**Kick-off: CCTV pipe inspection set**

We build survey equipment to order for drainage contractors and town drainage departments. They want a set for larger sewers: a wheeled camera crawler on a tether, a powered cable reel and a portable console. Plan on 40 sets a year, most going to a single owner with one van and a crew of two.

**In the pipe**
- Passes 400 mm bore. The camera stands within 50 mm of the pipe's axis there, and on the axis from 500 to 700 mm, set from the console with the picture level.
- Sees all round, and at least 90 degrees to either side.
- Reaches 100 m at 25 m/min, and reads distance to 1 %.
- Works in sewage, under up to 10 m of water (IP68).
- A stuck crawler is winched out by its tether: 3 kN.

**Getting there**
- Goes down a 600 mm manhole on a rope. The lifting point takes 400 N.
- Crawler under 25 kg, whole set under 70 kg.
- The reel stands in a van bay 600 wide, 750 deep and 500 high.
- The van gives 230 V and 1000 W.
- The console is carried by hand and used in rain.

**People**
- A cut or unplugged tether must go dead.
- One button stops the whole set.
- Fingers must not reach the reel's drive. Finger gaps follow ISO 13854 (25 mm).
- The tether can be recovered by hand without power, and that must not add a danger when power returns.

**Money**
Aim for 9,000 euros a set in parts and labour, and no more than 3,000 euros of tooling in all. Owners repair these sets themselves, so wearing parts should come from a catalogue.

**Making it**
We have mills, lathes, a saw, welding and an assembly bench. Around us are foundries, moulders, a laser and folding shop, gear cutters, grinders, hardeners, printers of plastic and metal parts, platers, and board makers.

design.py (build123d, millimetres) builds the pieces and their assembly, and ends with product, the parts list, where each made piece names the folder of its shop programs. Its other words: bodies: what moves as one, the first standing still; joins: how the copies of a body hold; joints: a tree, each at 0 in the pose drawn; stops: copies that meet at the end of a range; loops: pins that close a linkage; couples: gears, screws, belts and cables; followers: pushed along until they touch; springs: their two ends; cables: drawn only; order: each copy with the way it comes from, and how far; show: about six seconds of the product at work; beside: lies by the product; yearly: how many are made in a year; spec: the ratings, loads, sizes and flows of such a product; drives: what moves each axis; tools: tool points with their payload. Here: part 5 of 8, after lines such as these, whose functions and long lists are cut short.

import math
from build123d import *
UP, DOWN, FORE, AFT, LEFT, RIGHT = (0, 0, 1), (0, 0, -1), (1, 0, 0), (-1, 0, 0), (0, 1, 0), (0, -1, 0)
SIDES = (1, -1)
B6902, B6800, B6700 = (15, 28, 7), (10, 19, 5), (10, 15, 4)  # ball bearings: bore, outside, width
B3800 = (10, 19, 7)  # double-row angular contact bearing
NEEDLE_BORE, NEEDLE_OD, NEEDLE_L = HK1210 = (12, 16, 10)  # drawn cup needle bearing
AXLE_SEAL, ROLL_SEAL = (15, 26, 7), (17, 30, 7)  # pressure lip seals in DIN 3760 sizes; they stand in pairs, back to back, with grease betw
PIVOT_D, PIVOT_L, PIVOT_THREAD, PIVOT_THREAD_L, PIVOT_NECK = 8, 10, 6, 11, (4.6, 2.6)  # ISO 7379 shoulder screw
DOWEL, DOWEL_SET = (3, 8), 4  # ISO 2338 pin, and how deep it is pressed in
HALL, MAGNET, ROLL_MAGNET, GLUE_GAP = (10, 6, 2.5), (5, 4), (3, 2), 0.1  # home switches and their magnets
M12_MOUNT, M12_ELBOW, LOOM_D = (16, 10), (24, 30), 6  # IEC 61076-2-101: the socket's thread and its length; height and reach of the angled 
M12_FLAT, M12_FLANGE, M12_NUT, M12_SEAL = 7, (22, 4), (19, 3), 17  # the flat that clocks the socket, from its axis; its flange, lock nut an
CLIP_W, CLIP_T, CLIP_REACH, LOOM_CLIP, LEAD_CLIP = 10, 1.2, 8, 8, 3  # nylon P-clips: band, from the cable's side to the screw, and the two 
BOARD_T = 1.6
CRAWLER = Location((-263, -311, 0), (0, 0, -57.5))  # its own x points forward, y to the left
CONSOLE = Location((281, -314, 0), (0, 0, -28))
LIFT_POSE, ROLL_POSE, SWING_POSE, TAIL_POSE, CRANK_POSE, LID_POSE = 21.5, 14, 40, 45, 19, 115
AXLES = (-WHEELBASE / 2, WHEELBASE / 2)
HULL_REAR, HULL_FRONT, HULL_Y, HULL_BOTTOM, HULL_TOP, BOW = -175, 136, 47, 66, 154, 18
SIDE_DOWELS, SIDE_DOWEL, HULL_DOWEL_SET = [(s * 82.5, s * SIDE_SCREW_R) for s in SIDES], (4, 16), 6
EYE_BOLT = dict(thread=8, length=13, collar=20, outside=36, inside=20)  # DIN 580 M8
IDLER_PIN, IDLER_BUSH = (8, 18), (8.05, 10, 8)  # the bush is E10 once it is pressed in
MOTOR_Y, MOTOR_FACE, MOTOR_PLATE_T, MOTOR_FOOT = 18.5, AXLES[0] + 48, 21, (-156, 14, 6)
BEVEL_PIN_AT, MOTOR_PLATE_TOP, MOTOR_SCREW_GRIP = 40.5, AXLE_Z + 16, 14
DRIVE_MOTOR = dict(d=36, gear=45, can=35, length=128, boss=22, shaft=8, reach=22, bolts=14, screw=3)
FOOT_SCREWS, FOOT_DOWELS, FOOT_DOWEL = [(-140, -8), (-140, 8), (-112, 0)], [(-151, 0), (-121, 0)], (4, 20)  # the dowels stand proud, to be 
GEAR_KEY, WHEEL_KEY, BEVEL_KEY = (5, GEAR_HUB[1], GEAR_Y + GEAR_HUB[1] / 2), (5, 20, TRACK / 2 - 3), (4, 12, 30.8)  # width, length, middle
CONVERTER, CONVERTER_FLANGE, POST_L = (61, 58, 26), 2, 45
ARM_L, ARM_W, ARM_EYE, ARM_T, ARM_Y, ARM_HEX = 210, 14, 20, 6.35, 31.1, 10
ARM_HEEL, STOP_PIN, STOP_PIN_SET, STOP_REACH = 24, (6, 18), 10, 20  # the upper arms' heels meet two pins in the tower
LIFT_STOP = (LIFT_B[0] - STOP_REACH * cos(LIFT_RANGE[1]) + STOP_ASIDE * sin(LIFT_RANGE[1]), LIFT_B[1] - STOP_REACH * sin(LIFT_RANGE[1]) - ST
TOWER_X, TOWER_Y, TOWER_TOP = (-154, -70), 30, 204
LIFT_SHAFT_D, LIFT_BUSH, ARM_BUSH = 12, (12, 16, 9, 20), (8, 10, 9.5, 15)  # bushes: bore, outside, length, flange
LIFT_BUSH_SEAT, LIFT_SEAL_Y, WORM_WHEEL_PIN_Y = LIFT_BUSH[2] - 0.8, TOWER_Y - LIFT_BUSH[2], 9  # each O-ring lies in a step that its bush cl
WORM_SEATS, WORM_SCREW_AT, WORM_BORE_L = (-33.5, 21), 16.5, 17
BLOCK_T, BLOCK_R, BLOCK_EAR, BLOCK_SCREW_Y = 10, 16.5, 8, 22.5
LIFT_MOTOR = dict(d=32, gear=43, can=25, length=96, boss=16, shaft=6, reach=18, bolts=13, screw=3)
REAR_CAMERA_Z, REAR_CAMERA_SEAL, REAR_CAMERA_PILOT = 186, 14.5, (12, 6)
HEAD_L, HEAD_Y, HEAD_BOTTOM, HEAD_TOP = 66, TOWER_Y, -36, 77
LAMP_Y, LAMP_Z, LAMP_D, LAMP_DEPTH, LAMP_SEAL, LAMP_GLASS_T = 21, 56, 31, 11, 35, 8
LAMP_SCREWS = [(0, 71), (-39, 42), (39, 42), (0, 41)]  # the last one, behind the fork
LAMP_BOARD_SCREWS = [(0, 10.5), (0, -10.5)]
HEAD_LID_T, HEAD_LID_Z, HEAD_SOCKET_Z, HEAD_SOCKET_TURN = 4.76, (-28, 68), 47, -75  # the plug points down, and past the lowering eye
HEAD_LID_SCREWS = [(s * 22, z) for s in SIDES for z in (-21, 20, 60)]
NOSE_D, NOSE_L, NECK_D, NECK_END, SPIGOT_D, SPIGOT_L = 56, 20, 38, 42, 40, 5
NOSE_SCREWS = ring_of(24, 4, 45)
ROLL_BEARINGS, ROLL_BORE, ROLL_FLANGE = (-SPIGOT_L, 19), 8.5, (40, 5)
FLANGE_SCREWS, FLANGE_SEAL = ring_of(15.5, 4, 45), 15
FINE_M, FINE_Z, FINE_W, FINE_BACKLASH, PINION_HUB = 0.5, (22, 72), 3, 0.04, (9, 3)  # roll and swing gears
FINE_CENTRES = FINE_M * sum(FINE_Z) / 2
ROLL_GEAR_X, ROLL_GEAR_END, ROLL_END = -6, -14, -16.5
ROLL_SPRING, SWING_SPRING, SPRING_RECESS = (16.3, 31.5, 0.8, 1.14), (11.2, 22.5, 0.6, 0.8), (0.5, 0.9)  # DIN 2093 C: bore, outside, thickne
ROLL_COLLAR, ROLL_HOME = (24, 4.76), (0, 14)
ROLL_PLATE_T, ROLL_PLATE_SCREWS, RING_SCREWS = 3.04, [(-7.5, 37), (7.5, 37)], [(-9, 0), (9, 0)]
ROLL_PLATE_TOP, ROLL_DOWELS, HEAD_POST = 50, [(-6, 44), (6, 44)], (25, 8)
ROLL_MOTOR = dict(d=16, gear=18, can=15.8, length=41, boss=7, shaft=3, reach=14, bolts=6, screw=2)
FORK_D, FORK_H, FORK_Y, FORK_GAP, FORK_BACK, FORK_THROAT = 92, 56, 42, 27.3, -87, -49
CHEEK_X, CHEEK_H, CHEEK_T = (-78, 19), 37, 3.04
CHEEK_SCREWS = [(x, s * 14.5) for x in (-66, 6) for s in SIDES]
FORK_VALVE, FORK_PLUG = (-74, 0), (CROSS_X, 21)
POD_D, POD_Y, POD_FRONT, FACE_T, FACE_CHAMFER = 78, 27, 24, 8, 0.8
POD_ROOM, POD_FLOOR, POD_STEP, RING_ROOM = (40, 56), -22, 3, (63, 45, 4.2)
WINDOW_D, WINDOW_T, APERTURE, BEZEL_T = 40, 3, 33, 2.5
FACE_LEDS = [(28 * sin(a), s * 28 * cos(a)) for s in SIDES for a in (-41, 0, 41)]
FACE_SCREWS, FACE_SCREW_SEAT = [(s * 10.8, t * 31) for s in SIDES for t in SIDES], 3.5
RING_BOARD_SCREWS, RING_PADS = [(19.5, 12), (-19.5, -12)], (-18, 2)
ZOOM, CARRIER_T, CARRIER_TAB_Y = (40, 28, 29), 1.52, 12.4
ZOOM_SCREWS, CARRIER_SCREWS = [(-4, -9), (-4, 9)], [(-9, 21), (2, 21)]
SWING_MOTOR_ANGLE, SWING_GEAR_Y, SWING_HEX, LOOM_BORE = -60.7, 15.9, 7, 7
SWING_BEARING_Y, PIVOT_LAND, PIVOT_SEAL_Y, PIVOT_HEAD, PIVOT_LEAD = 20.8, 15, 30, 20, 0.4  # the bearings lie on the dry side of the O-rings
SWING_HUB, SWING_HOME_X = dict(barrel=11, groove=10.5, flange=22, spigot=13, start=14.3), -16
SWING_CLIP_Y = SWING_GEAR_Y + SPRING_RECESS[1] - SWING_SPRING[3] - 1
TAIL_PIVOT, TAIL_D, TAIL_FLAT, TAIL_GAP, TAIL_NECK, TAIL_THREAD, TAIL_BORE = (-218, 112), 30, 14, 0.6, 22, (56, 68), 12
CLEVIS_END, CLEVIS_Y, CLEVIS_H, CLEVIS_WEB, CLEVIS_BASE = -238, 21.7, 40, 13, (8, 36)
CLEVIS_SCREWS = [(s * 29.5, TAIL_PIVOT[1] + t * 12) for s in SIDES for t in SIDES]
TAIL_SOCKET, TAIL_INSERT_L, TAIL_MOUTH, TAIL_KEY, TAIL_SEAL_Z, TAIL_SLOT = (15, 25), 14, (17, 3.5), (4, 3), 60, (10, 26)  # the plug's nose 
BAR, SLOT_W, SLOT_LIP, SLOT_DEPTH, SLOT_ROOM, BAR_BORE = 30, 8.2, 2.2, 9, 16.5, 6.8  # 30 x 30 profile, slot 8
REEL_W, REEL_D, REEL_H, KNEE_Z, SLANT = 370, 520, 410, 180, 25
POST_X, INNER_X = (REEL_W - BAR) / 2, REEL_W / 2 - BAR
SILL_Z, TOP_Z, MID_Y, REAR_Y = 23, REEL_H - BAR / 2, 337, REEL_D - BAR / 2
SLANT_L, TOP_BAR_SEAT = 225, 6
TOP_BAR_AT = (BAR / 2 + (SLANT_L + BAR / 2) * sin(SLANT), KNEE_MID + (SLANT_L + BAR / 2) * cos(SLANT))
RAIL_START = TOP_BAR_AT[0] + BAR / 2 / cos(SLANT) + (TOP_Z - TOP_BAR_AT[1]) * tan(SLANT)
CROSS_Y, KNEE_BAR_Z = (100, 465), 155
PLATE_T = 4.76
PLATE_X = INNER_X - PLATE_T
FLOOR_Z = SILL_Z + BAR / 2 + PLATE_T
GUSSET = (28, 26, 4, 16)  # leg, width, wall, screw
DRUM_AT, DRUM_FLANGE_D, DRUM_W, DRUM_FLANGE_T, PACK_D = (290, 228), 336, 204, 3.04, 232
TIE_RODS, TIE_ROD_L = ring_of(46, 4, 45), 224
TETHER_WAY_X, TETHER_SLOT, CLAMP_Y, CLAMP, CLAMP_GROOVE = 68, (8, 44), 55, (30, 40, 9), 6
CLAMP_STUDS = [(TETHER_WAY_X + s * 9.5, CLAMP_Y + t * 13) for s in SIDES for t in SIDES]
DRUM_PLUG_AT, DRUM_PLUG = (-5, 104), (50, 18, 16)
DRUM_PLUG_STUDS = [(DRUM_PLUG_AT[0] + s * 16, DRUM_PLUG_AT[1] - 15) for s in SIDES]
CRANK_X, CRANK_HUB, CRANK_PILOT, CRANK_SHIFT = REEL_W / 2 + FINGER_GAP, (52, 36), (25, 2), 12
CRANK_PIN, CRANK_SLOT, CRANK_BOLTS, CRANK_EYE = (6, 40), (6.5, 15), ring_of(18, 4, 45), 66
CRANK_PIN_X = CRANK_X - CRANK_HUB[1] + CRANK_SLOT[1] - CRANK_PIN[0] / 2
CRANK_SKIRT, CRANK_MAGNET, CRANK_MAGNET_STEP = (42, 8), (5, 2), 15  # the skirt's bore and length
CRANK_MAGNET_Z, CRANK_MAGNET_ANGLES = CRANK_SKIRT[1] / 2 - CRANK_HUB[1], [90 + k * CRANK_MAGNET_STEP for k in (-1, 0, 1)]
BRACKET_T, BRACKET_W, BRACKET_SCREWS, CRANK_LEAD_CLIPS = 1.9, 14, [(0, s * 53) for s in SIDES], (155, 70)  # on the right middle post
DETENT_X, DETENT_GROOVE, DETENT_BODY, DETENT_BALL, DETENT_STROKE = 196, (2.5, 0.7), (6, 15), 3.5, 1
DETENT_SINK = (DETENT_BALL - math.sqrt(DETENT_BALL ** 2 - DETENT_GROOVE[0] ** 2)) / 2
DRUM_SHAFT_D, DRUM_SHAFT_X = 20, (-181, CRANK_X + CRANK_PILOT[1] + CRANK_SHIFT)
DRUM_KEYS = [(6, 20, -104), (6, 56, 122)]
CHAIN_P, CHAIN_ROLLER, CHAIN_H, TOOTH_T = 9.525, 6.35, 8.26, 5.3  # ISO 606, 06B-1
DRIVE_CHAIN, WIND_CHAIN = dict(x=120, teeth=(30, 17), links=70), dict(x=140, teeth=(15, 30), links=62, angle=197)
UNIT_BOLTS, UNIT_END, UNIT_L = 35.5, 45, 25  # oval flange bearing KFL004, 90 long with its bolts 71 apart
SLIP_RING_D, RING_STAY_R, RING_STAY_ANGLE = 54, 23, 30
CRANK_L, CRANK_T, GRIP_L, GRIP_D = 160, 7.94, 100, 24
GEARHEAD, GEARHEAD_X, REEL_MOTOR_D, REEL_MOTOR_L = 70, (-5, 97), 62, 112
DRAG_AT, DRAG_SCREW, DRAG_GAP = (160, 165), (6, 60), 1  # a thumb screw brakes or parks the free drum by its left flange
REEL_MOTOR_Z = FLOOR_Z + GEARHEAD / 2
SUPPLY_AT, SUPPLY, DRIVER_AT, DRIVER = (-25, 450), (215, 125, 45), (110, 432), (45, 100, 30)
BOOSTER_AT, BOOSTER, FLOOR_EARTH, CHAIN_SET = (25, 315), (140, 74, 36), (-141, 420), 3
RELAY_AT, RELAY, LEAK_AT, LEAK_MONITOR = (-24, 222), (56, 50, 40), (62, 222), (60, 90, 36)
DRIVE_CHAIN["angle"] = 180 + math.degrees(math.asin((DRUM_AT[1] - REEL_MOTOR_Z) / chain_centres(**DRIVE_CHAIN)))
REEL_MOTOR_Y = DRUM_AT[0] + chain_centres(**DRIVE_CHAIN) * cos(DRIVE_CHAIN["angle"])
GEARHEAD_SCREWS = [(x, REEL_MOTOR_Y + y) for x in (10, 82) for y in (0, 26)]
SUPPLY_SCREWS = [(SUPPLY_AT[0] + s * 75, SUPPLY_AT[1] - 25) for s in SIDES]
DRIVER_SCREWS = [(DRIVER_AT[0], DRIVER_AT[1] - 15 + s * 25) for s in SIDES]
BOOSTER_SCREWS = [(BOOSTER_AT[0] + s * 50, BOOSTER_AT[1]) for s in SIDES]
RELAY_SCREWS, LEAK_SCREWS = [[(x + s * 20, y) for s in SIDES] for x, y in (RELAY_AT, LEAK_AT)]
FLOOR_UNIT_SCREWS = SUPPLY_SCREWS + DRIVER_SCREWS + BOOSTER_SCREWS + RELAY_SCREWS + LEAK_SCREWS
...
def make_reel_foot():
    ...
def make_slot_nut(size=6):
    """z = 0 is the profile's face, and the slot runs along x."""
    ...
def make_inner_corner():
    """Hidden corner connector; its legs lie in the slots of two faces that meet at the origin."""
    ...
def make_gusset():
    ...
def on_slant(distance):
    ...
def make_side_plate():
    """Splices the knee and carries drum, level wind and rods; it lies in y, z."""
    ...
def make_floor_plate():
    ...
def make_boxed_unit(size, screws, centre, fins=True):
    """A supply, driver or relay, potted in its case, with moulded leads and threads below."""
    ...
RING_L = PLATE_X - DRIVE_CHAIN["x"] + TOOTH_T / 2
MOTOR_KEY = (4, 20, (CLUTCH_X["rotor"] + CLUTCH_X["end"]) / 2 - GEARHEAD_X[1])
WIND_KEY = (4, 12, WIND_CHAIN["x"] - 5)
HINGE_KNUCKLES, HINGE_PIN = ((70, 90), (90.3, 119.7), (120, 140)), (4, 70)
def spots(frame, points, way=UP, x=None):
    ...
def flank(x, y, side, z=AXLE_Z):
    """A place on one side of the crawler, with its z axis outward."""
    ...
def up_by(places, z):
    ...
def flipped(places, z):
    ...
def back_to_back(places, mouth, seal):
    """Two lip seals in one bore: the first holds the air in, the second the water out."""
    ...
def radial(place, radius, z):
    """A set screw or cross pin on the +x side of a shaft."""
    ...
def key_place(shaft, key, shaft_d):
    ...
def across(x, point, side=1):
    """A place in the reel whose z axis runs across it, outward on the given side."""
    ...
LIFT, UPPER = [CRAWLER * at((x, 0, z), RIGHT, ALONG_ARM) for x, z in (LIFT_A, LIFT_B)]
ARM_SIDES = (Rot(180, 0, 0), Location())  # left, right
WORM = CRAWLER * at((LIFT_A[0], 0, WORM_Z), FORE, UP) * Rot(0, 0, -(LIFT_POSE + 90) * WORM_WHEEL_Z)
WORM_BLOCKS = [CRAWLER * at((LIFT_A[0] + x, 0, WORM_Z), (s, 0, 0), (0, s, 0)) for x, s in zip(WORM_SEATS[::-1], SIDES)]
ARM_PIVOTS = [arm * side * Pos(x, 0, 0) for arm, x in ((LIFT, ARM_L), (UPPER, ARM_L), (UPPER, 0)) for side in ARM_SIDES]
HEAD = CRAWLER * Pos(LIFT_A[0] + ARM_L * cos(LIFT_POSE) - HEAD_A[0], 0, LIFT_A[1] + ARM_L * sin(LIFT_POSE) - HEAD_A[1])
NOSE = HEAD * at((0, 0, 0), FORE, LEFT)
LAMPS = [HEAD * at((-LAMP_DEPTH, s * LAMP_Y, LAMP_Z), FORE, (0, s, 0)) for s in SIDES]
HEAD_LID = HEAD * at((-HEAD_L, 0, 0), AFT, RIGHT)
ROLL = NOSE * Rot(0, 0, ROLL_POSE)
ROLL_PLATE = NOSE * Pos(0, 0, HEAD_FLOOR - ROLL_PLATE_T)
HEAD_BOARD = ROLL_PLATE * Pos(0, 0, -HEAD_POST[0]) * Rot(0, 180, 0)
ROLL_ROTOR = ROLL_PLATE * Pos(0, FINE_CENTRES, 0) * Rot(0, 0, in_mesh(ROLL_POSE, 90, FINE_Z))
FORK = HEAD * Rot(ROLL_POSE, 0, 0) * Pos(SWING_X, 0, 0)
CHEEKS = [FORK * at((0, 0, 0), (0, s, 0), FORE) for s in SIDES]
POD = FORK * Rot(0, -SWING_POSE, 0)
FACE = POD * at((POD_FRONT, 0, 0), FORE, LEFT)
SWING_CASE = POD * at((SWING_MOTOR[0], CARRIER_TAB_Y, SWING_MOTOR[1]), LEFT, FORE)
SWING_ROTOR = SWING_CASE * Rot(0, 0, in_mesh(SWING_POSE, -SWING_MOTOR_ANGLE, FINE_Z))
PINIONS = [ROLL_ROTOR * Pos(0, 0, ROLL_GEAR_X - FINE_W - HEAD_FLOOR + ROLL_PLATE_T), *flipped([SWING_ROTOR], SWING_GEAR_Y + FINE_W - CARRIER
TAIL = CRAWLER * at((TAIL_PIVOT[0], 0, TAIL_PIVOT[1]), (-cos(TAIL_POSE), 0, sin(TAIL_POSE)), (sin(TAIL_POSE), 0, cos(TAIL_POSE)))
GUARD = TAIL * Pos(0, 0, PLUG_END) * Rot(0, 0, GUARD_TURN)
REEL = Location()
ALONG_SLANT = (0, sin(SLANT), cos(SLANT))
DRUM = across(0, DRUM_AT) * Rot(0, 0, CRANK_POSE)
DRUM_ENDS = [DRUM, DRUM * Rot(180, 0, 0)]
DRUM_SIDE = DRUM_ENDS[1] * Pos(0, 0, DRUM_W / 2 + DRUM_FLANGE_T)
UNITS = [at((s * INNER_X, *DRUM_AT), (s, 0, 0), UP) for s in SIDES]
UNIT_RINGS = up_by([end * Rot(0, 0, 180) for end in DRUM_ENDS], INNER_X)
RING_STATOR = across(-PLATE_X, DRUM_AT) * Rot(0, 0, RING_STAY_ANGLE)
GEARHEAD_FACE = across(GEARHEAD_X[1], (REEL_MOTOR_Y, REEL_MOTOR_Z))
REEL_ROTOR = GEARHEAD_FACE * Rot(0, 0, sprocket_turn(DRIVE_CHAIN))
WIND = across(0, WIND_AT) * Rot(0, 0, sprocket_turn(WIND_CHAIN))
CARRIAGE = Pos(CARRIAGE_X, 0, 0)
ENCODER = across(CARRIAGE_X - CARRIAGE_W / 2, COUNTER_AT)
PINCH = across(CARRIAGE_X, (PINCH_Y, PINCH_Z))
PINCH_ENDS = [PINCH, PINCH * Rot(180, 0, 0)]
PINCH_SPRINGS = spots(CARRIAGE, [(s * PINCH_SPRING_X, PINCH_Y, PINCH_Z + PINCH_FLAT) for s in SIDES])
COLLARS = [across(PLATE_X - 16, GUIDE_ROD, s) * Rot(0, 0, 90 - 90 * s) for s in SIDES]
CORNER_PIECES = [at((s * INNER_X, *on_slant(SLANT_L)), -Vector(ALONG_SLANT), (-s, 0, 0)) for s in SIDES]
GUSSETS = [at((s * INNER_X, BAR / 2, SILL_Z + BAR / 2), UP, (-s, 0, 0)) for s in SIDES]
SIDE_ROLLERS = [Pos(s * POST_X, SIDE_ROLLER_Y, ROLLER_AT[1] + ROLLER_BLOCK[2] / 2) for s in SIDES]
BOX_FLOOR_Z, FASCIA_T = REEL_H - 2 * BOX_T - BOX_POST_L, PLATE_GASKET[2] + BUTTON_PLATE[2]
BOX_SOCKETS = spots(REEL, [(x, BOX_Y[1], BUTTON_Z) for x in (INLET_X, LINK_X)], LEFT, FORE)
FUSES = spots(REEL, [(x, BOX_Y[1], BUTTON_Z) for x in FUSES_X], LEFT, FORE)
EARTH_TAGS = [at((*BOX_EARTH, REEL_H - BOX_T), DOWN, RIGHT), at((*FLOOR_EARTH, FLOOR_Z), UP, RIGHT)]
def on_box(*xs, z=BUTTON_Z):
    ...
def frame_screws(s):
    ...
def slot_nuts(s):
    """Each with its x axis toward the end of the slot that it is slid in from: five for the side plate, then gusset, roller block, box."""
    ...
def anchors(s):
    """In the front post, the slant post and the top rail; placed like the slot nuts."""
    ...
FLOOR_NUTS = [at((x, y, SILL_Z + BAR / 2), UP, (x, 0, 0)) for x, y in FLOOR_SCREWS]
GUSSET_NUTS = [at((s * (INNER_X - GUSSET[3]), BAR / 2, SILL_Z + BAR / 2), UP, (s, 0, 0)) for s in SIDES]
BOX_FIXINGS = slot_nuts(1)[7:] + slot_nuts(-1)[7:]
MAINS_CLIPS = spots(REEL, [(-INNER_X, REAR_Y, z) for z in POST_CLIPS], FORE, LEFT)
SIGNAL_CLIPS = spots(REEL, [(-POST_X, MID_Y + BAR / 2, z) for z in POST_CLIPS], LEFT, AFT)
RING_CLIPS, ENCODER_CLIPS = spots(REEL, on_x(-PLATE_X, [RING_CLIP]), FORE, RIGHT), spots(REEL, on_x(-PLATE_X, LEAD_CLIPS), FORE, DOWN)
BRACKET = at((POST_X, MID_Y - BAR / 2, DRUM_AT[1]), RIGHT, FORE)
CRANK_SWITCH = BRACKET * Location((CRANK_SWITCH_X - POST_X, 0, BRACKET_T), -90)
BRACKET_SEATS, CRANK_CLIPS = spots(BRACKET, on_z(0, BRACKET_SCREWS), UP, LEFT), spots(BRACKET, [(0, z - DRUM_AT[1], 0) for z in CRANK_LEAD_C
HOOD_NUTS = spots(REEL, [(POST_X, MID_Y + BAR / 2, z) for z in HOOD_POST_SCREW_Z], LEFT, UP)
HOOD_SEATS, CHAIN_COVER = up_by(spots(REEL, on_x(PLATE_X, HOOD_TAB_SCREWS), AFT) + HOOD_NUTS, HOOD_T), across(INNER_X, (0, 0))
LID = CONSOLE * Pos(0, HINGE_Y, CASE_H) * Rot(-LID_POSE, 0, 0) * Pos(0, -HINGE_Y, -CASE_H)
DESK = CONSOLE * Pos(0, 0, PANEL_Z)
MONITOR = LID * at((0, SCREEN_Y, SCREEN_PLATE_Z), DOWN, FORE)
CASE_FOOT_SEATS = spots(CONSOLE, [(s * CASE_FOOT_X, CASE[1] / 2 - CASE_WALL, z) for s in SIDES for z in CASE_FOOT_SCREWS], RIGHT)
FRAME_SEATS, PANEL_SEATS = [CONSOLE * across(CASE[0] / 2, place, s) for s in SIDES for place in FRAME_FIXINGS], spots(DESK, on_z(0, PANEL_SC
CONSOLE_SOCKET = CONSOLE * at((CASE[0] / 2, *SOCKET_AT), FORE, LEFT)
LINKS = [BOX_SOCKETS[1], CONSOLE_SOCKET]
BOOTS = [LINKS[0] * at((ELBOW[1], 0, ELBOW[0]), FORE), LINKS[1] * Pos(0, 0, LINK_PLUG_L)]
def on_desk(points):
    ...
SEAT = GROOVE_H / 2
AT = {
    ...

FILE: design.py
    "Lift bush": [LIFT * side * Pos(0, 0, TOWER_Y) for side in ARM_SIDES], "Lift O-ring": [LIFT * side * Pos(0, 0, LIFT_SEAL_Y) for side in ARM_SIDES],
    "Worm": [WORM], "Worm screw": [radial(WORM, LIFT_MOTOR["shaft"] / 2 + 4.5, WORM_SCREW_AT)], "Worm block": WORM_BLOCKS, "Worm bearing": WORM_BLOCKS,
    "Lift motor": [WORM_BLOCKS[0] * Pos(0, 0, BLOCK_T) * Rot(180, 0, 0)], "Lift motor shaft": [WORM * Pos(0, 0, WORM_SEATS[1] + BLOCK_T) * Rot(180, 0, 0)],
    "Lift motor screw": spots(WORM_BLOCKS[0], on_z(0, motor_bolts(LIFT_MOTOR)), DOWN),
    "Lower arm": [LIFT * side * Pos(0, 0, ARM_Y) for side in ARM_SIDES], "Upper arm": [UPPER * side * Pos(0, 0, ARM_Y) for side in ARM_SIDES],
    "Arm washer": [LIFT * side * Pos(0, 0, ARM_Y + ARM_T) for side in ARM_SIDES], "Arm screw": [LIFT * side * Pos(0, 0, ARM_Y + ARM_T + 1) for side in ARM_SIDES],
    "Arm bush": [pivot * Pos(0, 0, ARM_Y) * Rot(180, 0, 0) for pivot in ARM_PIVOTS],
    "Pivot screw": up_by(ARM_PIVOTS, HEAD_Y), "Stop pin": [flank(LIFT_STOP[0], TOWER_Y - STOP_PIN_SET, s, LIFT_STOP[1]) for s in SIDES],
    # Lamp head and roll drive
    "Lamp head": [HEAD], "Lamp board": LAMPS, "Reflector": up_by(LAMPS, BOARD_T), "Lamp O-ring": up_by(LAMPS, LAMP_DEPTH - SEAT),
    "Lamp board screw": [place for lamp in LAMPS for place in spots(lamp, on_z(BOARD_T, LAMP_BOARD_SCREWS))],
    "Lamp glass": [NOSE * Pos(0, LAMP_Z, 0)], "Glass washer": spots(NOSE, on_z(LAMP_GLASS_T, LAMP_SCREWS)), "Glass screw": spots(NOSE, on_z(LAMP_GLASS_T + 0.5, LAMP_SCREWS)),
    "Head lid": [HEAD_LID], "Head seal": [HEAD_LID * Pos(0, 0, -SEAT)], "Head lid screw": spots(HEAD_LID, on_z(HEAD_LID_T, HEAD_LID_SCREWS)),
    "Roll nose": [NOSE], "Nose O-ring": [NOSE * Pos(0, 0, -SPIGOT_L / 2)], "Nose screw": spots(NOSE, on_z(NOSE_L - 6, NOSE_SCREWS)),
    "Roll bearing": [NOSE * Pos(0, 0, z) for z in ROLL_BEARINGS], "Roll seal": back_to_back([NOSE], NECK_END, ROLL_SEAL), "Roll spacer": up_by([ROLL], ROLL_BEARINGS[0] + B6902[2]),
    "Roll shaft": [ROLL], "Roll gear": [ROLL], "Roll gear screw": [radial(ROLL, B6902[0] / 2 + 3.5, ROLL_GEAR_END + ROLL_COLLAR[1] / 2)], "Circlip 15": up_by([ROLL], ROLL_GEAR_END - 1),
    "Roll spring": flipped([ROLL], ROLL_GEAR_END + ROLL_COLLAR[1] + ROLL_SPRING[3]), "Roll collar": up_by([ROLL], ROLL_GEAR_END), "Roll magnet": [ROLL * Pos(*ROLL_HOME, ROLL_GEAR_END)],
    "Roll plate": [ROLL_PLATE], "Head post": spots(ROLL_PLATE, on_z(0, ROLL_PLATE_SCREWS), DOWN), "Head board": [HEAD_BOARD],
    "Roll motor": [ROLL_PLATE * Pos(0, FINE_CENTRES, 0)], "Roll motor shaft": [ROLL_ROTOR],
    "Roll motor screw": spots(ROLL_PLATE * Pos(0, FINE_CENTRES, 0), on_z(ROLL_PLATE_T, motor_bolts(ROLL_MOTOR))),
    "Pinion": PINIONS, "Pinion screw": [radial(pinion, 4, -PINION_HUB[1] / 2) for pinion in PINIONS],
    "Capsule stator": [ROLL_PLATE * Rot(180, 0, 0)], "Capsule rotor": [ROLL_PLATE * Rot(0, 0, ROLL_POSE) * Rot(180, 0, 0)], "Capsule screw": spots(ROLL_PLATE, on_z(-2, RING_SCREWS), DOWN),
    # Fork and lens housing
    "Fork": [FORK], "Flange O-ring": [FORK * at((FORK_BACK + ROLL_FLANGE[1] + SEAT, 0, 0), FORE)], "Fork screw": spots(FORK, on_x(FORK_THROAT - 12.5, FLANGE_SCREWS), FORE),
    "Plug washer": [FORK * Pos(*FORK_PLUG, FORK_H / 2 - 3)], "Plug screw": [FORK * Pos(*FORK_PLUG, FORK_H / 2 - 2)],
    "Cheek cover": up_by(CHEEKS, FORK_Y), "Cheek seal": up_by(CHEEKS, FORK_Y - SEAT),
    "Cheek screw": [place for cheek in CHEEKS for place in spots(cheek, on_z(FORK_Y + CHEEK_T, CHEEK_SCREWS))],
    "Gear pivot": CHEEKS[:1], "Loom pivot": CHEEKS[1:], "Swing gear": up_by(CHEEKS[:1], SWING_GEAR_Y),
    "Swing hub": CHEEKS[:1], "Swing spring": flipped(CHEEKS[:1], SWING_GEAR_Y + SPRING_RECESS[1]), "Circlip 11": up_by(CHEEKS[:1], SWING_CLIP_Y),
    "Swing bearing": up_by(CHEEKS, SWING_BEARING_Y), "Swing O-ring": up_by(CHEEKS, POD_Y - 0.8), "Pivot O-ring": up_by(CHEEKS, PIVOT_SEAL_Y),
    "Lens housing": [POD], "Zoom block": [POD], "Carrier": [POD], "Zoom screw": spots(POD, on_x(POD_FLOOR, ZOOM_SCREWS), AFT), "Carrier screw": spots(POD, on_x(POD_FLOOR + CARRIER_T, CARRIER_SCREWS), FORE),
    "Swing motor": [SWING_CASE], "Swing motor shaft": [SWING_ROTOR], "Swing motor screw": spots(SWING_CASE, [(s * 4.5, 0, CARRIER_T) for s in SIDES]),
    "Face plate": [FACE], "Face seal": [FACE * Pos(0, 0, -SEAT)], "Face washer": spots(FACE, on_z(FACE_SCREW_SEAT, FACE_SCREWS)), "Face screw": spots(FACE, on_z(FACE_SCREW_SEAT + 1, FACE_SCREWS)),
    "Window": [FACE * Pos(0, 0, FACE_T - BEZEL_T - WINDOW_T)], "Bezel": [FACE * Pos(0, 0, FACE_T - BEZEL_T)], "LED lens": spots(FACE, on_z(FACE_T - 4.5, FACE_LEDS)),
    "Ring board": [FACE * Pos(0, 0, -BOARD_T)], "Ring board screw": spots(FACE, on_z(-BOARD_T, RING_BOARD_SCREWS), DOWN),
    # Tail
    "Clevis": [CRAWLER], "Clevis screw": spots(CRAWLER, on_x(HULL_REAR - CLEVIS_BASE[0], CLEVIS_SCREWS), AFT), "Tail body": [TAIL],
    "Wave washer": [TAIL * at((0, s * (TAIL_FLAT + 0.05), 0), (0, s, 0), UP) for s in SIDES], "Tail insert": [TAIL], "Tether plug": [TAIL], "Spring guard": [GUARD],
    "Tail pin": [flank(TAIL_PIVOT[0], CLEVIS_Y, s, TAIL_PIVOT[1]) for s in SIDES], "Tail O-ring": up_by([TAIL], TAIL_SEAL_Z),
    # Reel frame
    "Front post": [Pos(s * POST_X, BAR / 2, 0) for s in SIDES], "Slant post": [at((s * POST_X, *on_slant(0)), ALONG_SLANT, FORE) for s in SIDES],
    "Mid post": [Pos(s * POST_X, MID_Y, SILL_Z + BAR / 2) for s in SIDES], "Rear post": [Pos(s * POST_X, REAR_Y, 0) for s in SIDES],
    "Sill": [at((s * POST_X, BAR, SILL_Z), LEFT, FORE) for s in SIDES], "Top rail": [at((s * POST_X, RAIL_START, TOP_Z), LEFT, FORE) for s in SIDES],
    "Top bar": [at((-REEL_W / 2, *TOP_BAR_AT), FORE, -Vector(ALONG_SLANT))], "Knee bar": [across(-PLATE_X, (BAR / 2, KNEE_BAR_Z))],
    "Cross bar": [across(-INNER_X, (y, SILL_Z)) for y in (*CROSS_Y, BAR / 2)],
    "Frame screw": frame_screws(1) + frame_screws(-1), "Top bar screw": [at((s * POST_X, TOP_BAR_AT[0] - TOP_BAR_SEAT, TOP_Z), RIGHT) for s in SIDES],
    "Inner corner": CORNER_PIECES, "Corner screw": [place for corner in CORNER_PIECES for place in (corner * Pos(18, 0, 8 - SLOT_DEPTH), corner * at((8 - SLOT_DEPTH, 0, 18), FORE))],
    "Slot nut": slot_nuts(1) + slot_nuts(-1) + FLOOR_NUTS + GUSSET_NUTS, "Slot anchor": anchors(1) + anchors(-1), "Anchor screw": up_by(anchors(1) + anchors(-1), 8 - SLOT_DEPTH),
    "Reel foot": [Pos(s * POST_X, y, 0) for s in SIDES for y in (BAR / 2, REAR_Y)],
    "Gusset": GUSSETS, "Gusset screw": up_by([slot_nuts(s)[5] for s in SIDES] + GUSSET_NUTS, GUSSET[2]),
    "Side plate": [across(PLATE_X, (0, 0)), across(-INNER_X, (0, 0))], "Plate screw": up_by(slot_nuts(1)[:5] + slot_nuts(-1)[:5] + FLOOR_NUTS, PLATE_T),
    "Floor plate": [Pos(0, 0, FLOOR_Z - PLATE_T)], "Supply": [Pos(*SUPPLY_AT, FLOOR_Z)], "Drum driver": [Pos(*DRIVER_AT, FLOOR_Z)], "Booster": [Pos(*BOOSTER_AT, FLOOR_Z)],
    "Tether relay": [Pos(*RELAY_AT, FLOOR_Z)], "Insulation monitor": [Pos(*LEAK_AT, FLOOR_Z)],
    "Unit screw": spots(REEL, on_z(FLOOR_Z - PLATE_T, FLOOR_UNIT_SCREWS), DOWN),
    "Earth stud": [tag * Pos(0, 0, -sheet) for tag, sheet in zip(EARTH_TAGS, (BOX_T, PLATE_T))], "Earth tag": EARTH_TAGS, "Earth washer": up_by(EARTH_TAGS, 1.6), "Earth nut": up_by(EARTH_TAGS, 2.1),
    "Loom clip": MAINS_CLIPS + SIGNAL_CLIPS + RING_CLIPS, "Lead clip": ENCODER_CLIPS + CRANK_CLIPS,
    "Clip nut": [clip * Rot(0, 0, 90) for clip in MAINS_CLIPS + SIGNAL_CLIPS] + BRACKET_SEATS + [clip * Rot(0, 0, -90) for clip in CRANK_CLIPS] + HOOD_NUTS,
    "Clip screw": up_by(MAINS_CLIPS + SIGNAL_CLIPS + RING_CLIPS + ENCODER_CLIPS + CRANK_CLIPS, 2 * CLIP_T),
    # Drum and its drive
    "Drum shaft": [DRUM], "Drum core": [DRUM], "Tether pack": [DRUM], "Drum hub": DRUM_ENDS, "Drum flange": up_by(DRUM_ENDS, DRUM_W / 2),
    "Tie rod": spots(DRUM, on_z(TIE_ROD_L / 2, TIE_RODS)), "Tie nut": [place for end in DRUM_ENDS for place in spots(end, on_z(DRUM_W / 2 + DRUM_FLANGE_T, TIE_RODS))],
    "Tether clamp": [DRUM_SIDE * Pos(TETHER_WAY_X, CLAMP_Y, 0)], "Drum plug": [DRUM_SIDE * Pos(*DRUM_PLUG_AT, 0)],
    "Drum stud": spots(DRUM_SIDE, on_z(-DRUM_FLANGE_T, CLAMP_STUDS + DRUM_PLUG_STUDS)), "Drum nut": spots(DRUM_SIDE, on_z(CLAMP[2], CLAMP_STUDS + DRUM_PLUG_STUDS)),
    "Hub key": [key_place(DRUM, DRUM_KEYS[0], DRUM_SHAFT_D)], "Sprocket key": [key_place(DRUM, DRUM_KEYS[1], DRUM_SHAFT_D)],
    "Drum sprocket": [DRUM * Pos(0, 0, DRIVE_CHAIN["x"])], "Take-off sprocket": [DRUM * Pos(0, 0, WIND_CHAIN["x"])],
    "Bearing unit": UNITS, "Bearing unit ring": UNIT_RINGS, "Ring screw": [radial(ring, DRUM_SHAFT_D / 2 + 4, UNIT_L - 4) for ring in UNIT_RINGS],
    "Bearing unit screw": [place for unit in UNITS for place in spots(unit, [(s * UNIT_BOLTS, 0, 7) for s in SIDES])],
    "Bearing unit nut": [place for unit in UNITS for place in spots(unit, [(s * UNIT_BOLTS, 0, -PLATE_T) for s in SIDES], DOWN)],
    "Slip ring stator": [RING_STATOR], "Slip ring rotor": [DRUM * Pos(0, 0, -PLATE_X)], "Rotor screw": [radial(DRUM, DRUM_SHAFT_D / 2 + 4, RING_L - 4 - PLATE_X)],
    "Stay pin": [RING_STATOR * Pos(-RING_STAY_R, 0, -4)],
    "Crank": up_by([DRUM], CRANK_X), "Crank hub": up_by([DRUM], CRANK_X), "Grip": [DRUM * Pos(CRANK_L, 0, CRANK_X + CRANK_T)], "Crank bolt": spots(DRUM, on_z(CRANK_X + CRANK_T, CRANK_BOLTS)),
    "Plunger": [radial(DRUM, DRUM_SHAFT_D / 2 - DETENT_SINK + DETENT_STROKE - 0.2, DETENT_X)], "Plunger ball": [radial(DRUM, (DRUM_SHAFT_D + DETENT_BALL) / 2 - DETENT_SINK, DETENT_X)],
    "Crank pin": [radial(DRUM, -CRANK_PIN[1] / 2, CRANK_PIN_X)], "Crank washer": up_by([DRUM], DRUM_SHAFT_X[1]), "Crank screw": up_by([DRUM], DRUM_SHAFT_X[1] + 2),
    "Crank magnet": [radial(DRUM * Rot(0, 0, a), CRANK_HUB[0] / 2 - CRANK_MAGNET[1], CRANK_X + CRANK_MAGNET_Z) for a in CRANK_MAGNET_ANGLES],
    "Switch bracket": [BRACKET], "Crank switch": [CRANK_SWITCH], "Bracket screw": up_by(BRACKET_SEATS, BRACKET_T),
    "Reel gearhead": [GEARHEAD_FACE], "Reel motor": [across(GEARHEAD_X[0], (REEL_MOTOR_Y, REEL_MOTOR_Z))], "Reel motor shaft": [REEL_ROTOR],
    "Clutch coil": up_by([GEARHEAD_FACE], -GEARHEAD_X[1]), "Clutch rotor": up_by([REEL_ROTOR], -GEARHEAD_X[1]), "Clutch armature": up_by([REEL_ROTOR], -GEARHEAD_X[1]),
    "Drag screw": [across(DRUM_W / 2 + DRUM_FLANGE_T + DRAG_GAP + DRAG_SCREW[1], DRAG_AT, -1)], "Gearhead screw": spots(REEL, on_z(FLOOR_Z - PLATE_T, GEARHEAD_SCREWS), DOWN),
    "Motor key": [key_place(REEL_ROTOR, MOTOR_KEY, 12)], "Motor sprocket": [REEL_ROTOR * Pos(0, 0, DRIVE_CHAIN["x"] - GEARHEAD_X[1])],
    "Drive chain": [across(DRIVE_CHAIN["x"], DRUM_AT) * Rot(0, 0, DRIVE_CHAIN["angle"])], "Wind chain": [across(WIND_CHAIN["x"], DRUM_AT) * Rot(0, 0, WIND_CHAIN["angle"])],
    "Chain hood": [across(0, (0, 0))], "Hood washer": HOOD_SEATS, "Hood screw": up_by(HOOD_SEATS, HOOD_WASHER[2]),
    "Chain cover": [CHAIN_COVER], "Chain cover screw": spots(CHAIN_COVER, on_z(COVER_T, COVER_SCREWS)),
    # Level wind and rollers
    "Wind screw": [WIND], "Wind key": [key_place(WIND, WIND_KEY, WIND_JOURNAL)], "Wind sprocket": [WIND * Pos(0, 0, WIND_CHAIN["x"])], "Wind spacer": [WIND * Pos(0, 0, WIND_CHAIN["x"] + TOOTH_T / 2)],
    "Wind bush": [across(-PLATE_X, WIND_AT, -s) for s in SIDES],
    "Follower": [across(CARRIAGE_X, WIND_AT)], "Follower screw": spots(CARRIAGE, on_z(CARRIAGE_Z[0] - 6, FOLLOWER_SCREWS), DOWN),
    "Carriage": [CARRIAGE], "Carriage bush": [CARRIAGE * across(-ROD_BUSH[2] / 2, GUIDE_ROD)],

    "Rod": [across(0, rod) for rod in (GUIDE_ROD, FRONT_ROD)], "Rod screw": [across(INNER_X, rod, s) for s in SIDES for rod in (GUIDE_ROD, FRONT_ROD)],
    "Collar": COLLARS, "Collar screw": [radial(collar, ROD_D / 2 + 6, 8) for collar in COLLARS],
    "Encoder": [ENCODER], "Encoder shaft": [ENCODER], "Counter wheel": [ENCODER * Pos(0, 0, CARRIAGE_W / 2)], "Counter screw": [radial(ENCODER, 18.5, CARRIAGE_W / 2)],
    "Counter axle": up_by([ENCODER], CARRIAGE_W / 2), "Counter bearing": [ENCODER * Pos(0, 0, (CARRIAGE_W - B6800[2] + s * (CARRIAGE_GAP + B6800[2])) / 2) for s in SIDES],
    "Fairlead": [CARRIAGE], "Fairlead screw": spots(CARRIAGE, on_z(CARRIAGE_BOX, FAIRLEAD_SCREWS)),
    "Pinch roller": [PINCH], "Pinch tyre": up_by([PINCH], -COUNTER_W / 2), "Pinch pin": [PINCH], "Pinch washer": up_by(PINCH_ENDS, PINCH_CLIP_X - PINCH_WASHER[2]), "Pinch clip": up_by(PINCH_ENDS, PINCH_CLIP_X),
    "Pinch spring": PINCH_SPRINGS, "Pinch screw": up_by(PINCH_SPRINGS, PINCH_SPRING["fitted_length"] + 8),
    "Front roller": [across(0, ROLLER_AT)], "Roller stub": [across(ROLLER_BLOCK[0] / 2 - POST_X, ROLLER_AT, -s) for s in SIDES], "Roller block": [Pos(s * POST_X, 0, 0) for s in SIDES],
    "Block screw": up_by([slot_nuts(s)[6] for s in SIDES], 6), "Side roller": SIDE_ROLLERS, "Roller screw": SIDE_ROLLERS,
    # Button box
    "Button box": [REEL], "Box end": [across(INNER_X - BOX_T, (0, 0)), across(-INNER_X, (0, 0))], "Box stud": spots(REEL, on_z(REEL_H, BOX_POSTS), DOWN),
    "Box washer": up_by(BOX_FIXINGS, BOX_T), "Box screw": up_by(BOX_FIXINGS, BOX_T + 1), "Box seal": [Pos(0, 0, BOX_FLOOR_Z)],
    "Box post": spots(REEL, on_z(BOX_FLOOR_Z + BOX_T, BOX_POSTS)), "Box floor": [Pos(0, 0, BOX_FLOOR_Z)], "Box floor screw": spots(REEL, on_z(BOX_FLOOR_Z, BOX_POSTS), DOWN),
    "Box gland": spots(REEL, on_z(BOX_FLOOR_Z, [MAINS_WAY, SIGNAL_WAY]), DOWN), "Gland nut": spots(REEL, on_z(BOX_FLOOR_Z + BOX_T, [MAINS_WAY, SIGNAL_WAY])),
    "Plate gasket": up_by(on_box(0), -FASCIA_T), "Button plate": up_by(on_box(0), -BUTTON_PLATE[2]),
    "Power switch": on_box(POWER_X), "Stop switch": on_box(STOP_X), "Mushroom": on_box(STOP_X),
    "Button": on_box(*REEL_BUTTONS) + on_desk(BUTTONS), "Mains inlet": BOX_SOCKETS[:1], "Socket": LINKS,
    "Angle plug": LINKS[:1], "Link plug": LINKS[1:], "Plug boot": BOOTS, "Fuse holder": FUSES[:1], "Link fuse holder": FUSES[1:], "Socket nut": up_by(BOX_SOCKETS, -BOX_T - 3) + [CONSOLE_SOCKET * Pos(0, 0, -CASE_WALL - 3)],
    "Switch nut": up_by(on_box(POWER_X), -FASCIA_T - BOX_T - 3),
    "Nut M22": up_by(on_box(STOP_X), -FASCIA_T - BOX_T - 3) + up_by(on_desk(PADS), -OVERLAY_T - PANEL_T - 3),
    "Button nut": up_by(on_box(*REEL_BUTTONS), -FASCIA_T - BOX_T - 2) + up_by(on_desk(BUTTONS), -OVERLAY_T - PANEL_T - 2) + up_by(FUSES, -BOX_T - 2),
    # Console
    "Case": [CONSOLE], "Lid": [LID], "Handle": [CONSOLE], "Hinge pin": [CONSOLE * across(HINGE_KNUCKLES[0][0], (HINGE_Y, CASE_H), s) for s in SIDES],
    "Latch": [LID * Pos(s * 114, -CASE[1] / 2 - CASE_LIP + 4, CASE_H + 2) for s in SIDES],
    "Lock guard": [CONSOLE * Pos(s * LOCK_X, -CASE[1] / 2 - 17, CASE_H - 1) for s in SIDES] + [LID * Pos(s * LOCK_X, -CASE[1] / 2 - 17, CASE_H + 0.1) for s in SIDES],
    "Case foot": [CONSOLE * Pos(s * CASE_FOOT_X, CASE[1] / 2, 0) for s in SIDES], "Case foot washer": CASE_FOOT_SEATS, "Case foot screw": up_by(CASE_FOOT_SEATS, 1),
    "Computer": [CONSOLE * Pos(*COMPUTER_AT, CASE_BOSS_Z)], "Computer screw": spots(CONSOLE, on_z(CASE_BOSS_Z + 2, COMPUTER_SCREWS)), "Console board": [CONSOLE * Pos(*IO_BOARD_AT, CASE_BOSS_Z)],
    "Panel": [DESK], "Overlay": [DESK], "Panel screw": up_by(PANEL_SEATS, 1) + spots(LID, on_z(SCREEN_PLATE_Z, SCREEN_PLATE_SCREWS), DOWN) + spots(LID, on_z(SCREEN_PLATE_Z + PANEL_T, VESA)),
    "Panel frame": up_by([DESK], -PANEL_T), "Panel seal": up_by([DESK], -PANEL_T), "Panel washer": FRAME_SEATS + PANEL_SEATS, "Panel frame screw": up_by(FRAME_SEATS, 1),
    "Keyboard gasket": [DESK * Pos(0, KEYBOARD_Y, -PANEL_T - KEYBOARD_SEAL[1])], "Purge valve": [CONSOLE * at((0, -CASE[1] / 2, PURGE_VALVE[2]), RIGHT)], "Lid seal": [LID],
    "Keyboard": [DESK * Pos(0, KEYBOARD_Y, 0)], "Keyboard stud": spots(DESK, on_z(0, KEYBOARD_STUDS), DOWN), "Keyboard nut": spots(DESK, on_z(-PANEL_T - 8, KEYBOARD_STUDS), DOWN),
    "Joystick": on_desk(STICKS), "Joystick knob": up_by(on_desk(STICKS), 20), "Joystick nut": up_by(on_desk(STICKS), -OVERLAY_T - PANEL_T - 3),
    "Rocker pad": on_desk(PADS), "Pilot lamp": on_desk(PILOTS) + on_box(*REEL_BUTTONS, z=BOX_PILOT_Z), "Cable bush": on_desk([PANEL_GROMMET]),
    "Screen plate": [LID * Pos(0, 0, SCREEN_PLATE_Z)], "Monitor": [MONITOR], "Display": [MONITOR],
}
AT["Button cap"] = AT["Button"]
AT.update({name + " ring": AT[name] for name in ("Axle bearing", "Needle bearing", "Worm bearing", "Roll bearing", "Swing bearing", "Counter bearing")})


if __name__ == "__main__":
    assembly = Compound(children=[
        *(AT["Hull"] * make_hull()),  # Hull
        *(AT["Deck"] * make_deck()),  # Deck
        *(AT["Deck seal"] * make_cord(deck_seal_path())),  # Deck seal
        *(AT["Deck screw"] * make_screw("cap", 4, 12)),  # Deck screw
        *(AT["Eye bolt"] * make_eye_bolt(**EYE_BOLT)),  # Eye bolt
        *(AT["Dowel"] * make_ring(0, *DOWEL, 0.3)),  # Dowel
        *(AT["Side cover"] * make_side_cover()),  # Side cover
        *(AT["Side seal"] * make_cord(side_seal_path())),  # Side seal
        *(AT["Side screw"] * make_screw("cap", 4, 16)),  # Side screw
        *(AT["Cover dowel"] * make_ring(0, *SIDE_DOWEL, 0.4)),  # Cover dowel
        *(AT["Rear axle"] * make_rear_axle()),  # Rear axle
        *(AT["Front axle"] * make_front_axle()),  # Front axle
        *(AT["Axle bearing"] * make_outer_ring(*B6902)),  # Axle bearing
        *(AT["Axle bearing ring"] * make_inner_ring(*B6902)),  # Axle bearing ring
        *(AT["Axle seal"] * make_lip_seal(*AXLE_SEAL)),  # Axle seal
        *(AT["Axle gear"] * make_axle_gear()),  # Axle gear
        *(AT["Gear key"] * make_key(*GEAR_KEY)),  # Gear key
        *(AT["Wheel key"] * make_key(*WHEEL_KEY)),  # Wheel key
        *(AT["Bevel key"] * make_key(*BEVEL_KEY)),  # Bevel key
        *(AT["Bevel wheel"] * make_bevel_wheel()),  # Bevel wheel
        *(AT["Bevel pinion"] * make_bevel_pinion()),  # Bevel pinion
        *(AT["Needle bearing"] * make_needle_cup()),  # Needle bearing
        *(AT["Needle bearing ring"] * make_needle_needles()),  # Needle bearing ring
        *(AT["Circlip 12"] * make_circlip(11.5)),  # Circlip 12
        *(AT["Idler"] * make_idler()),  # Idler
        *(AT["Idler bush"] * make_ring(*IDLER_BUSH)),  # Idler bush
        *(AT["Idler pin"] * make_ring(0, *IDLER_PIN, 0.8)),  # Idler pin
        *(AT["Motor plate"] * make_motor_plate()),  # Motor plate
        *(AT["Drive motor"] * make_gear_motor(DRIVE_MOTOR)),  # Drive motor
        *(AT["Drive motor shaft"] * make_motor_shaft(DRIVE_MOTOR, MOTOR_FACE - AXLES[0] - BEVEL_PIN_AT)),  # Drive motor shaft
        *(AT["Pinion pin"] * make_ring(0, 3, HK1210[0], 0.3)),  # Pinion pin
        *(AT["Motor screw"] * make_screw("cap", 3, 20)),  # Motor screw
        *(AT["Foot screw"] * make_screw("cap", 4, 12)),  # Foot screw
        *(AT["Foot dowel"] * make_ring(0, *FOOT_DOWEL, 0.4)),  # Foot dowel
        *(AT["Tyre"] * make_tyre()),  # Tyre
        *(AT["Inner rim"] * make_inner_rim()),  # Inner rim
        *(AT["Outer rim"] * make_outer_rim()),  # Outer rim
        *(AT["Rim screw"] * make_screw("cap", 5, 25)),  # Rim screw
        *(AT["Hub screw"] * make_screw("cap", 6, 16)),  # Hub screw
        *(AT["Converter"] * make_converter()),  # Converter
        *(AT["Brake resistor"] * make_brake_resistor()),  # Brake resistor
        *(AT["Resistor screw"] * make_screw("cap", 3, 10)),  # Resistor screw
        *(AT["Board post"] * make_standoff(POST_L, 6)),  # Board post
        *(AT["Main board"] * make_main_board()),  # Main board
        *(AT["Board screw"] * make_screw("cap", 3, 6)),  # Board screw
        *(AT["Gland"] * make_gland(12, LOOM_D, 6)),  # Gland
        *(AT["Loom socket"] * make_loom_socket()),  # Loom socket
        *(AT["Loom O-ring"] * make_o_ring(M12_SEAL)),  # Loom O-ring
        *(AT["Loom nut"] * make_nut(M12_MOUNT[0], *M12_NUT)),  # Loom nut
        *(AT["Loom plug"] * make_loom_plug()),  # Loom plug
        *(AT["Home switch"] * make_home_switch()),  # Home switch
        *(AT["Magnet"] * make_ring(0, *MAGNET)),  # Magnet
        *(AT["Fill valve"] * make_valve()),  # Fill valve
        *(AT["Head valve cap"] * make_valve_cap(11)),  # Head valve cap
        *(AT["Valve cap"] * make_valve_cap(10)),  # Valve cap
        *(AT["Lift tower"] * make_lift_tower()),  # Lift tower
        *(AT["Tower seal"] * make_cord(tower_seal_path())),  # Tower seal
        *(AT["Tower O-ring"] * make_o_ring(5)),  # Tower O-ring
        *(AT["Tower screw"] * make_screw("cap", 4, 25)),  # Tower screw
        *(AT["Rear camera"] * make_rear_camera()),  # Rear camera
        *(AT["Camera O-ring"] * make_o_ring(REAR_CAMERA_SEAL)),  # Camera O-ring
        *(AT["Camera screw"] * make_screw("cap", 3, 8)),  # Camera screw
        *(AT["Lift shaft"] * make_lift_shaft()),  # Lift shaft
        *(AT["Worm wheel"] * make_worm_wheel()),  # Worm wheel
        *(AT["Wheel pin"] * make_ring(0, 4, 24, 0.4)),  # Wheel pin
        *(AT["Lift bush"] * make_flanged_bush(*LIFT_BUSH)),  # Lift bush
        *(AT["Lift O-ring"] * make_o_ring(11.8)),  # Lift O-ring
        *(AT["Worm"] * make_worm()),  # Worm
        *(AT["Worm screw"] * make_screw("set", 4, 5)),  # Worm screw
        *(AT["Worm block"] * make_worm_block()),  # Worm block
        *(AT["Worm bearing"] * make_outer_ring(*B3800)),  # Worm bearing
        *(AT["Worm bearing ring"] * make_inner_ring(*B3800)),  # Worm bearing ring
        *(AT["Lift motor"] * make_gear_motor(LIFT_MOTOR)),  # Lift motor
        *(AT["Lift motor shaft"] * make_motor_shaft(LIFT_MOTOR)),  # Lift motor shaft
        *(AT["Lift motor screw"] * make_screw("cap", 3, 16)),  # Lift motor screw
        *(AT["Lower arm"] * make_lower_arm()),  # Lower arm
        *(AT["Upper arm"] * make_upper_arm()),  # Upper arm
        *(AT["Arm washer"] * make_ring(5.3, 15, 1)),  # Arm washer
        *(AT["Arm screw"] * make_screw("button", 5, 10)),  # Arm screw
        *(AT["Arm bush"] * make_flanged_bush(*ARM_BUSH)),  # Arm bush
        *(AT["Pivot screw"] * make_shoulder_screw(PIVOT_L)),  # Pivot screw
        *(AT["Stop pin"] * make_ring(0, *STOP_PIN, 0.6)),  # Stop pin
        *(AT["Lamp head"] * make_lamp_head()),  # Lamp head
        *(AT["Lamp board"] * make_lamp_board()),  # Lamp board
        *(AT["Lamp board screw"] * make_screw("cap", 2, 5)),  # Lamp board screw
        *(AT["Reflector"] * make_reflector()),  # Reflector
        *(AT["Lamp O-ring"] * make_o_ring(LAMP_SEAL)),  # Lamp O-ring
        *(AT["Lamp glass"] * make_lamp_glass()),  # Lamp glass
        *(AT["Glass washer"] * make_ring(3.2, 7, 0.5)),  # Glass washer
        *(AT["Glass screw"] * make_screw("button", 3, 16)),  # Glass screw
        *(AT["Head lid"] * make_head_lid()),  # Head lid
        *(AT["Head seal"] * make_cord(head_seal_path())),  # Head seal
        *(AT["Head lid screw"] * make_screw("cap", 3, 10)),  # Head lid screw
        *(AT["Roll nose"] * make_roll_nose()),  # Roll nose
        *(AT["Nose O-ring"] * make_o_ring(37.5)),  # Nose O-ring
        *(AT["Nose screw"] * make_screw("cap", 3, 20)),  # Nose screw
        *(AT["Roll bearing"] * make_outer_ring(*B6902)),  # Roll bearing
        *(AT["Roll bearing ring"] * make_inner_ring(*B6902)),  # Roll bearing ring
        *(AT["Roll seal"] * make_lip_seal(*ROLL_SEAL)),  # Roll seal
        *(AT["Roll shaft"] * make_roll_shaft()),  # Roll shaft
        *(AT["Roll gear"] * make_roll_gear()),  # Roll gear
        *(AT["Roll spacer"] * make_ring(15.1, 18, ROLL_BEARINGS[1] - ROLL_BEARINGS[0] - B6902[2])),  # Roll spacer
        *(AT["Roll spring"] * make_disc_spring(*ROLL_SPRING)),  # Roll spring
        *(AT["Roll collar"] * make_roll_collar()),  # Roll collar
        *(AT["Roll magnet"] * make_ring(0, *ROLL_MAGNET)),  # Roll magnet
        *(AT["Roll gear screw"] * make_screw("set", 3, 4)),  # Roll gear screw
        *(AT["Circlip 15"] * make_circlip(14.3)),  # Circlip 15
        *(AT["Roll plate"] * make_roll_plate()),  # Roll plate
        *(AT["Head post"] * make_standoff(*HEAD_POST)),  # Head post
        *(AT["Head board"] * make_head_board()),  # Head board
        *(AT["Roll motor"] * make_gear_motor(ROLL_MOTOR)),  # Roll motor
        *(AT["Roll motor shaft"] * make_motor_shaft(ROLL_MOTOR)),  # Roll motor shaft
        *(AT["Roll motor screw"] * make_screw("cap", 2, 6)),  # Roll motor screw
        *(AT["Pinion"] * make_pinion()),  # Pinion
        *(AT["Pinion screw"] * make_screw("set", 2, 3)),  # Pinion screw
        *(AT["Capsule stator"] * make_capsule_stator()),  # Capsule stator
        *(AT["Capsule rotor"] * make_capsule_rotor()),  # Capsule rotor
        *(AT["Capsule screw"] * make_screw("cap", 2, 5)),  # Capsule screw
        *(AT["Fork"] * make_fork()),  # Fork
        *(AT["Flange O-ring"] * make_o_ring(FLANGE_SEAL)),  # Flange O-ring
        *(AT["Fork screw"] * make_screw("cap", 4, 25)),  # Fork screw
        *(AT["Plug washer"] * make_ring(6.7, 11, 1)),  # Plug washer
        *(AT["Plug screw"] * make_screw("button", 6, 8)),  # Plug screw
        *(AT["Cheek cover"] * make_cheek_cover()),  # Cheek cover
        *(AT["Cheek seal"] * make_cord(cheek_seal_path())),  # Cheek seal
        *(AT["Cheek screw"] * make_screw("button", 3, 8)),  # Cheek screw
        *(AT["Gear pivot"] * make_gear_pivot()),  # Gear pivot
        *(AT["Loom pivot"] * make_loom_pivot()),  # Loom pivot
        *(AT["Pivot O-ring"] * make_o_ring(12.5)),  # Pivot O-ring
        *(AT["Swing hub"] * make_swing_hub()),  # Swing hub
        *(AT["Swing gear"] * make_swing_gear()),  # Swing gear
        *(AT["Swing spring"] * make_disc_spring(*SWING_SPRING)),  # Swing spring
        *(AT["Circlip 11"] * make_circlip(SWING_HUB["groove"])),  # Circlip 11
        *(AT["Swing bearing"] * make_outer_ring(*B6700)),  # Swing bearing
        *(AT["Swing bearing ring"] * make_inner_ring(*B6700)),  # Swing bearing ring
        *(AT["Swing O-ring"] * make_o_ring(14.8)),  # Swing O-ring
        *(AT["Lens housing"] * make_lens_housing()),  # Lens housing
        *(AT["Zoom block"] * make_zoom_block()),  # Zoom block
        *(AT["Zoom screw"] * make_screw("cap", 2, 5)),  # Zoom screw
        *(AT["Carrier"] * make_carrier()),  # Carrier
        *(AT["Carrier screw"] * make_screw("cap", 3, 6)),  # Carrier screw
        *(AT["Swing motor"] * make_swing_motor()),  # Swing motor
        *(AT["Swing motor shaft"] * make_swing_motor_shaft()),  # Swing motor shaft
        *(AT["Swing motor screw"] * make_screw("cap", 1.6, 4)),  # Swing motor screw
        *(AT["Face plate"] * make_face_plate()),  # Face plate
        *(AT["Face seal"] * make_cord(pod_outline(2.3, 5))),  # Face seal
        *(AT["Face washer"] * make_ring(3.2, 5.7, 1)),  # Face washer
        *(AT["Face screw"] * make_screw("cap", 3, 10)),  # Face screw
        *(AT["Window"] * make_ring(0, WINDOW_D - 0.1, WINDOW_T)),  # Window
        *(AT["Bezel"] * make_bezel()),  # Bezel
        *(AT["LED lens"] * make_led_lens()),  # LED lens
        *(AT["Ring board"] * make_ring_board()),  # Ring board
        *(AT["Ring board screw"] * make_screw("cap", 2, 5)),  # Ring board screw
        *(AT["Clevis"] * make_clevis()),  # Clevis
        *(AT["Clevis screw"] * make_screw("cap", 5, 14)),  # Clevis screw
        *(AT["Tail body"] * make_tail_body()),  # Tail body
        *(AT["Tail pin"] * make_tail_pin()),  # Tail pin
        *(AT["Tail O-ring"] * make_o_ring(12.5)),  # Tail O-ring
        *(AT["Tail insert"] * make_tail_insert()),  # Tail insert
        *(AT["Wave washer"] * make_ring(8.4, 16, 0.5)),  # Wave washer
        *(AT["Tether plug"] * make_tether_plug()),  # Tether plug
        *(AT["Spring guard"] * make_spring_guard()),  # Spring guard
        *(AT["Front post"] * make_front_post()),  # Front post
        *(AT["Slant post"] * make_slant_post()),  # Slant post
        *(AT["Mid post"] * make_mid_post()),  # Mid post
        *(AT["Rear post"] * make_rear_post()),  # Rear post
        *(AT["Sill"] * make_sill()),  # Sill
        *(AT["Top rail"] * make_top_rail()),  # Top rail
        *(AT["Top bar"] * make_top_bar()),  # Top bar
        *(AT["Knee bar"] * make_knee_bar()),  # Knee bar
        *(AT["Cross bar"] * make_cross_bar()),  # Cross bar
        *(AT["Frame screw"] * make_screw("button", 8, 40)),  # Frame screw
        *(AT["Top bar screw"] * make_screw("button", 8, 45)),  # Top bar screw
        *(AT["Inner corner"] * make_inner_corner()),  # Inner corner
        *(AT["Corner screw"] * make_screw("set", 6, 8)),  # Corner screw
        *(AT["Slot nut"] * make_slot_nut()),  # Slot nut
        *(AT["Slot anchor"] * make_slot_nut()),  # Slot anchor
        *(AT["Anchor screw"] * make_screw("set", 6, 8)),  # Anchor screw
        *(AT["Reel foot"] * make_reel_foot()),  # Reel foot
        *(AT["Gusset"] * make_gusset()),  # Gusset
        *(AT["Gusset screw"] * make_screw("button", 6, 12)),  # Gusset screw
        *(AT["Side plate"] * make_side_plate()),  # Side plate
        *(AT["Plate screw"] * make_screw("button", 6, 12)),  # Plate screw
        *(AT["Floor plate"] * make_floor_plate()),  # Floor plate
        *(AT["Supply"] * make_boxed_unit(SUPPLY, SUPPLY_SCREWS, SUPPLY_AT)),  # Supply
        *(AT["Drum driver"] * make_boxed_unit(DRIVER, DRIVER_SCREWS, DRIVER_AT)),  # Drum driver
        *(AT["Booster"] * make_boxed_unit(BOOSTER, BOOSTER_SCREWS, BOOSTER_AT)),  # Booster
        *(AT["Tether relay"] * make_boxed_unit(RELAY, RELAY_SCREWS, RELAY_AT, fins=False)),  # Tether relay
        *(AT["Insulation monitor"] * make_boxed_unit(LEAK_MONITOR, LEAK_SCREWS, LEAK_AT, fins=False)),  # Insulation monitor
        *(AT["Earth stud"] * make_ring(0, 4, 12)),  # Earth stud
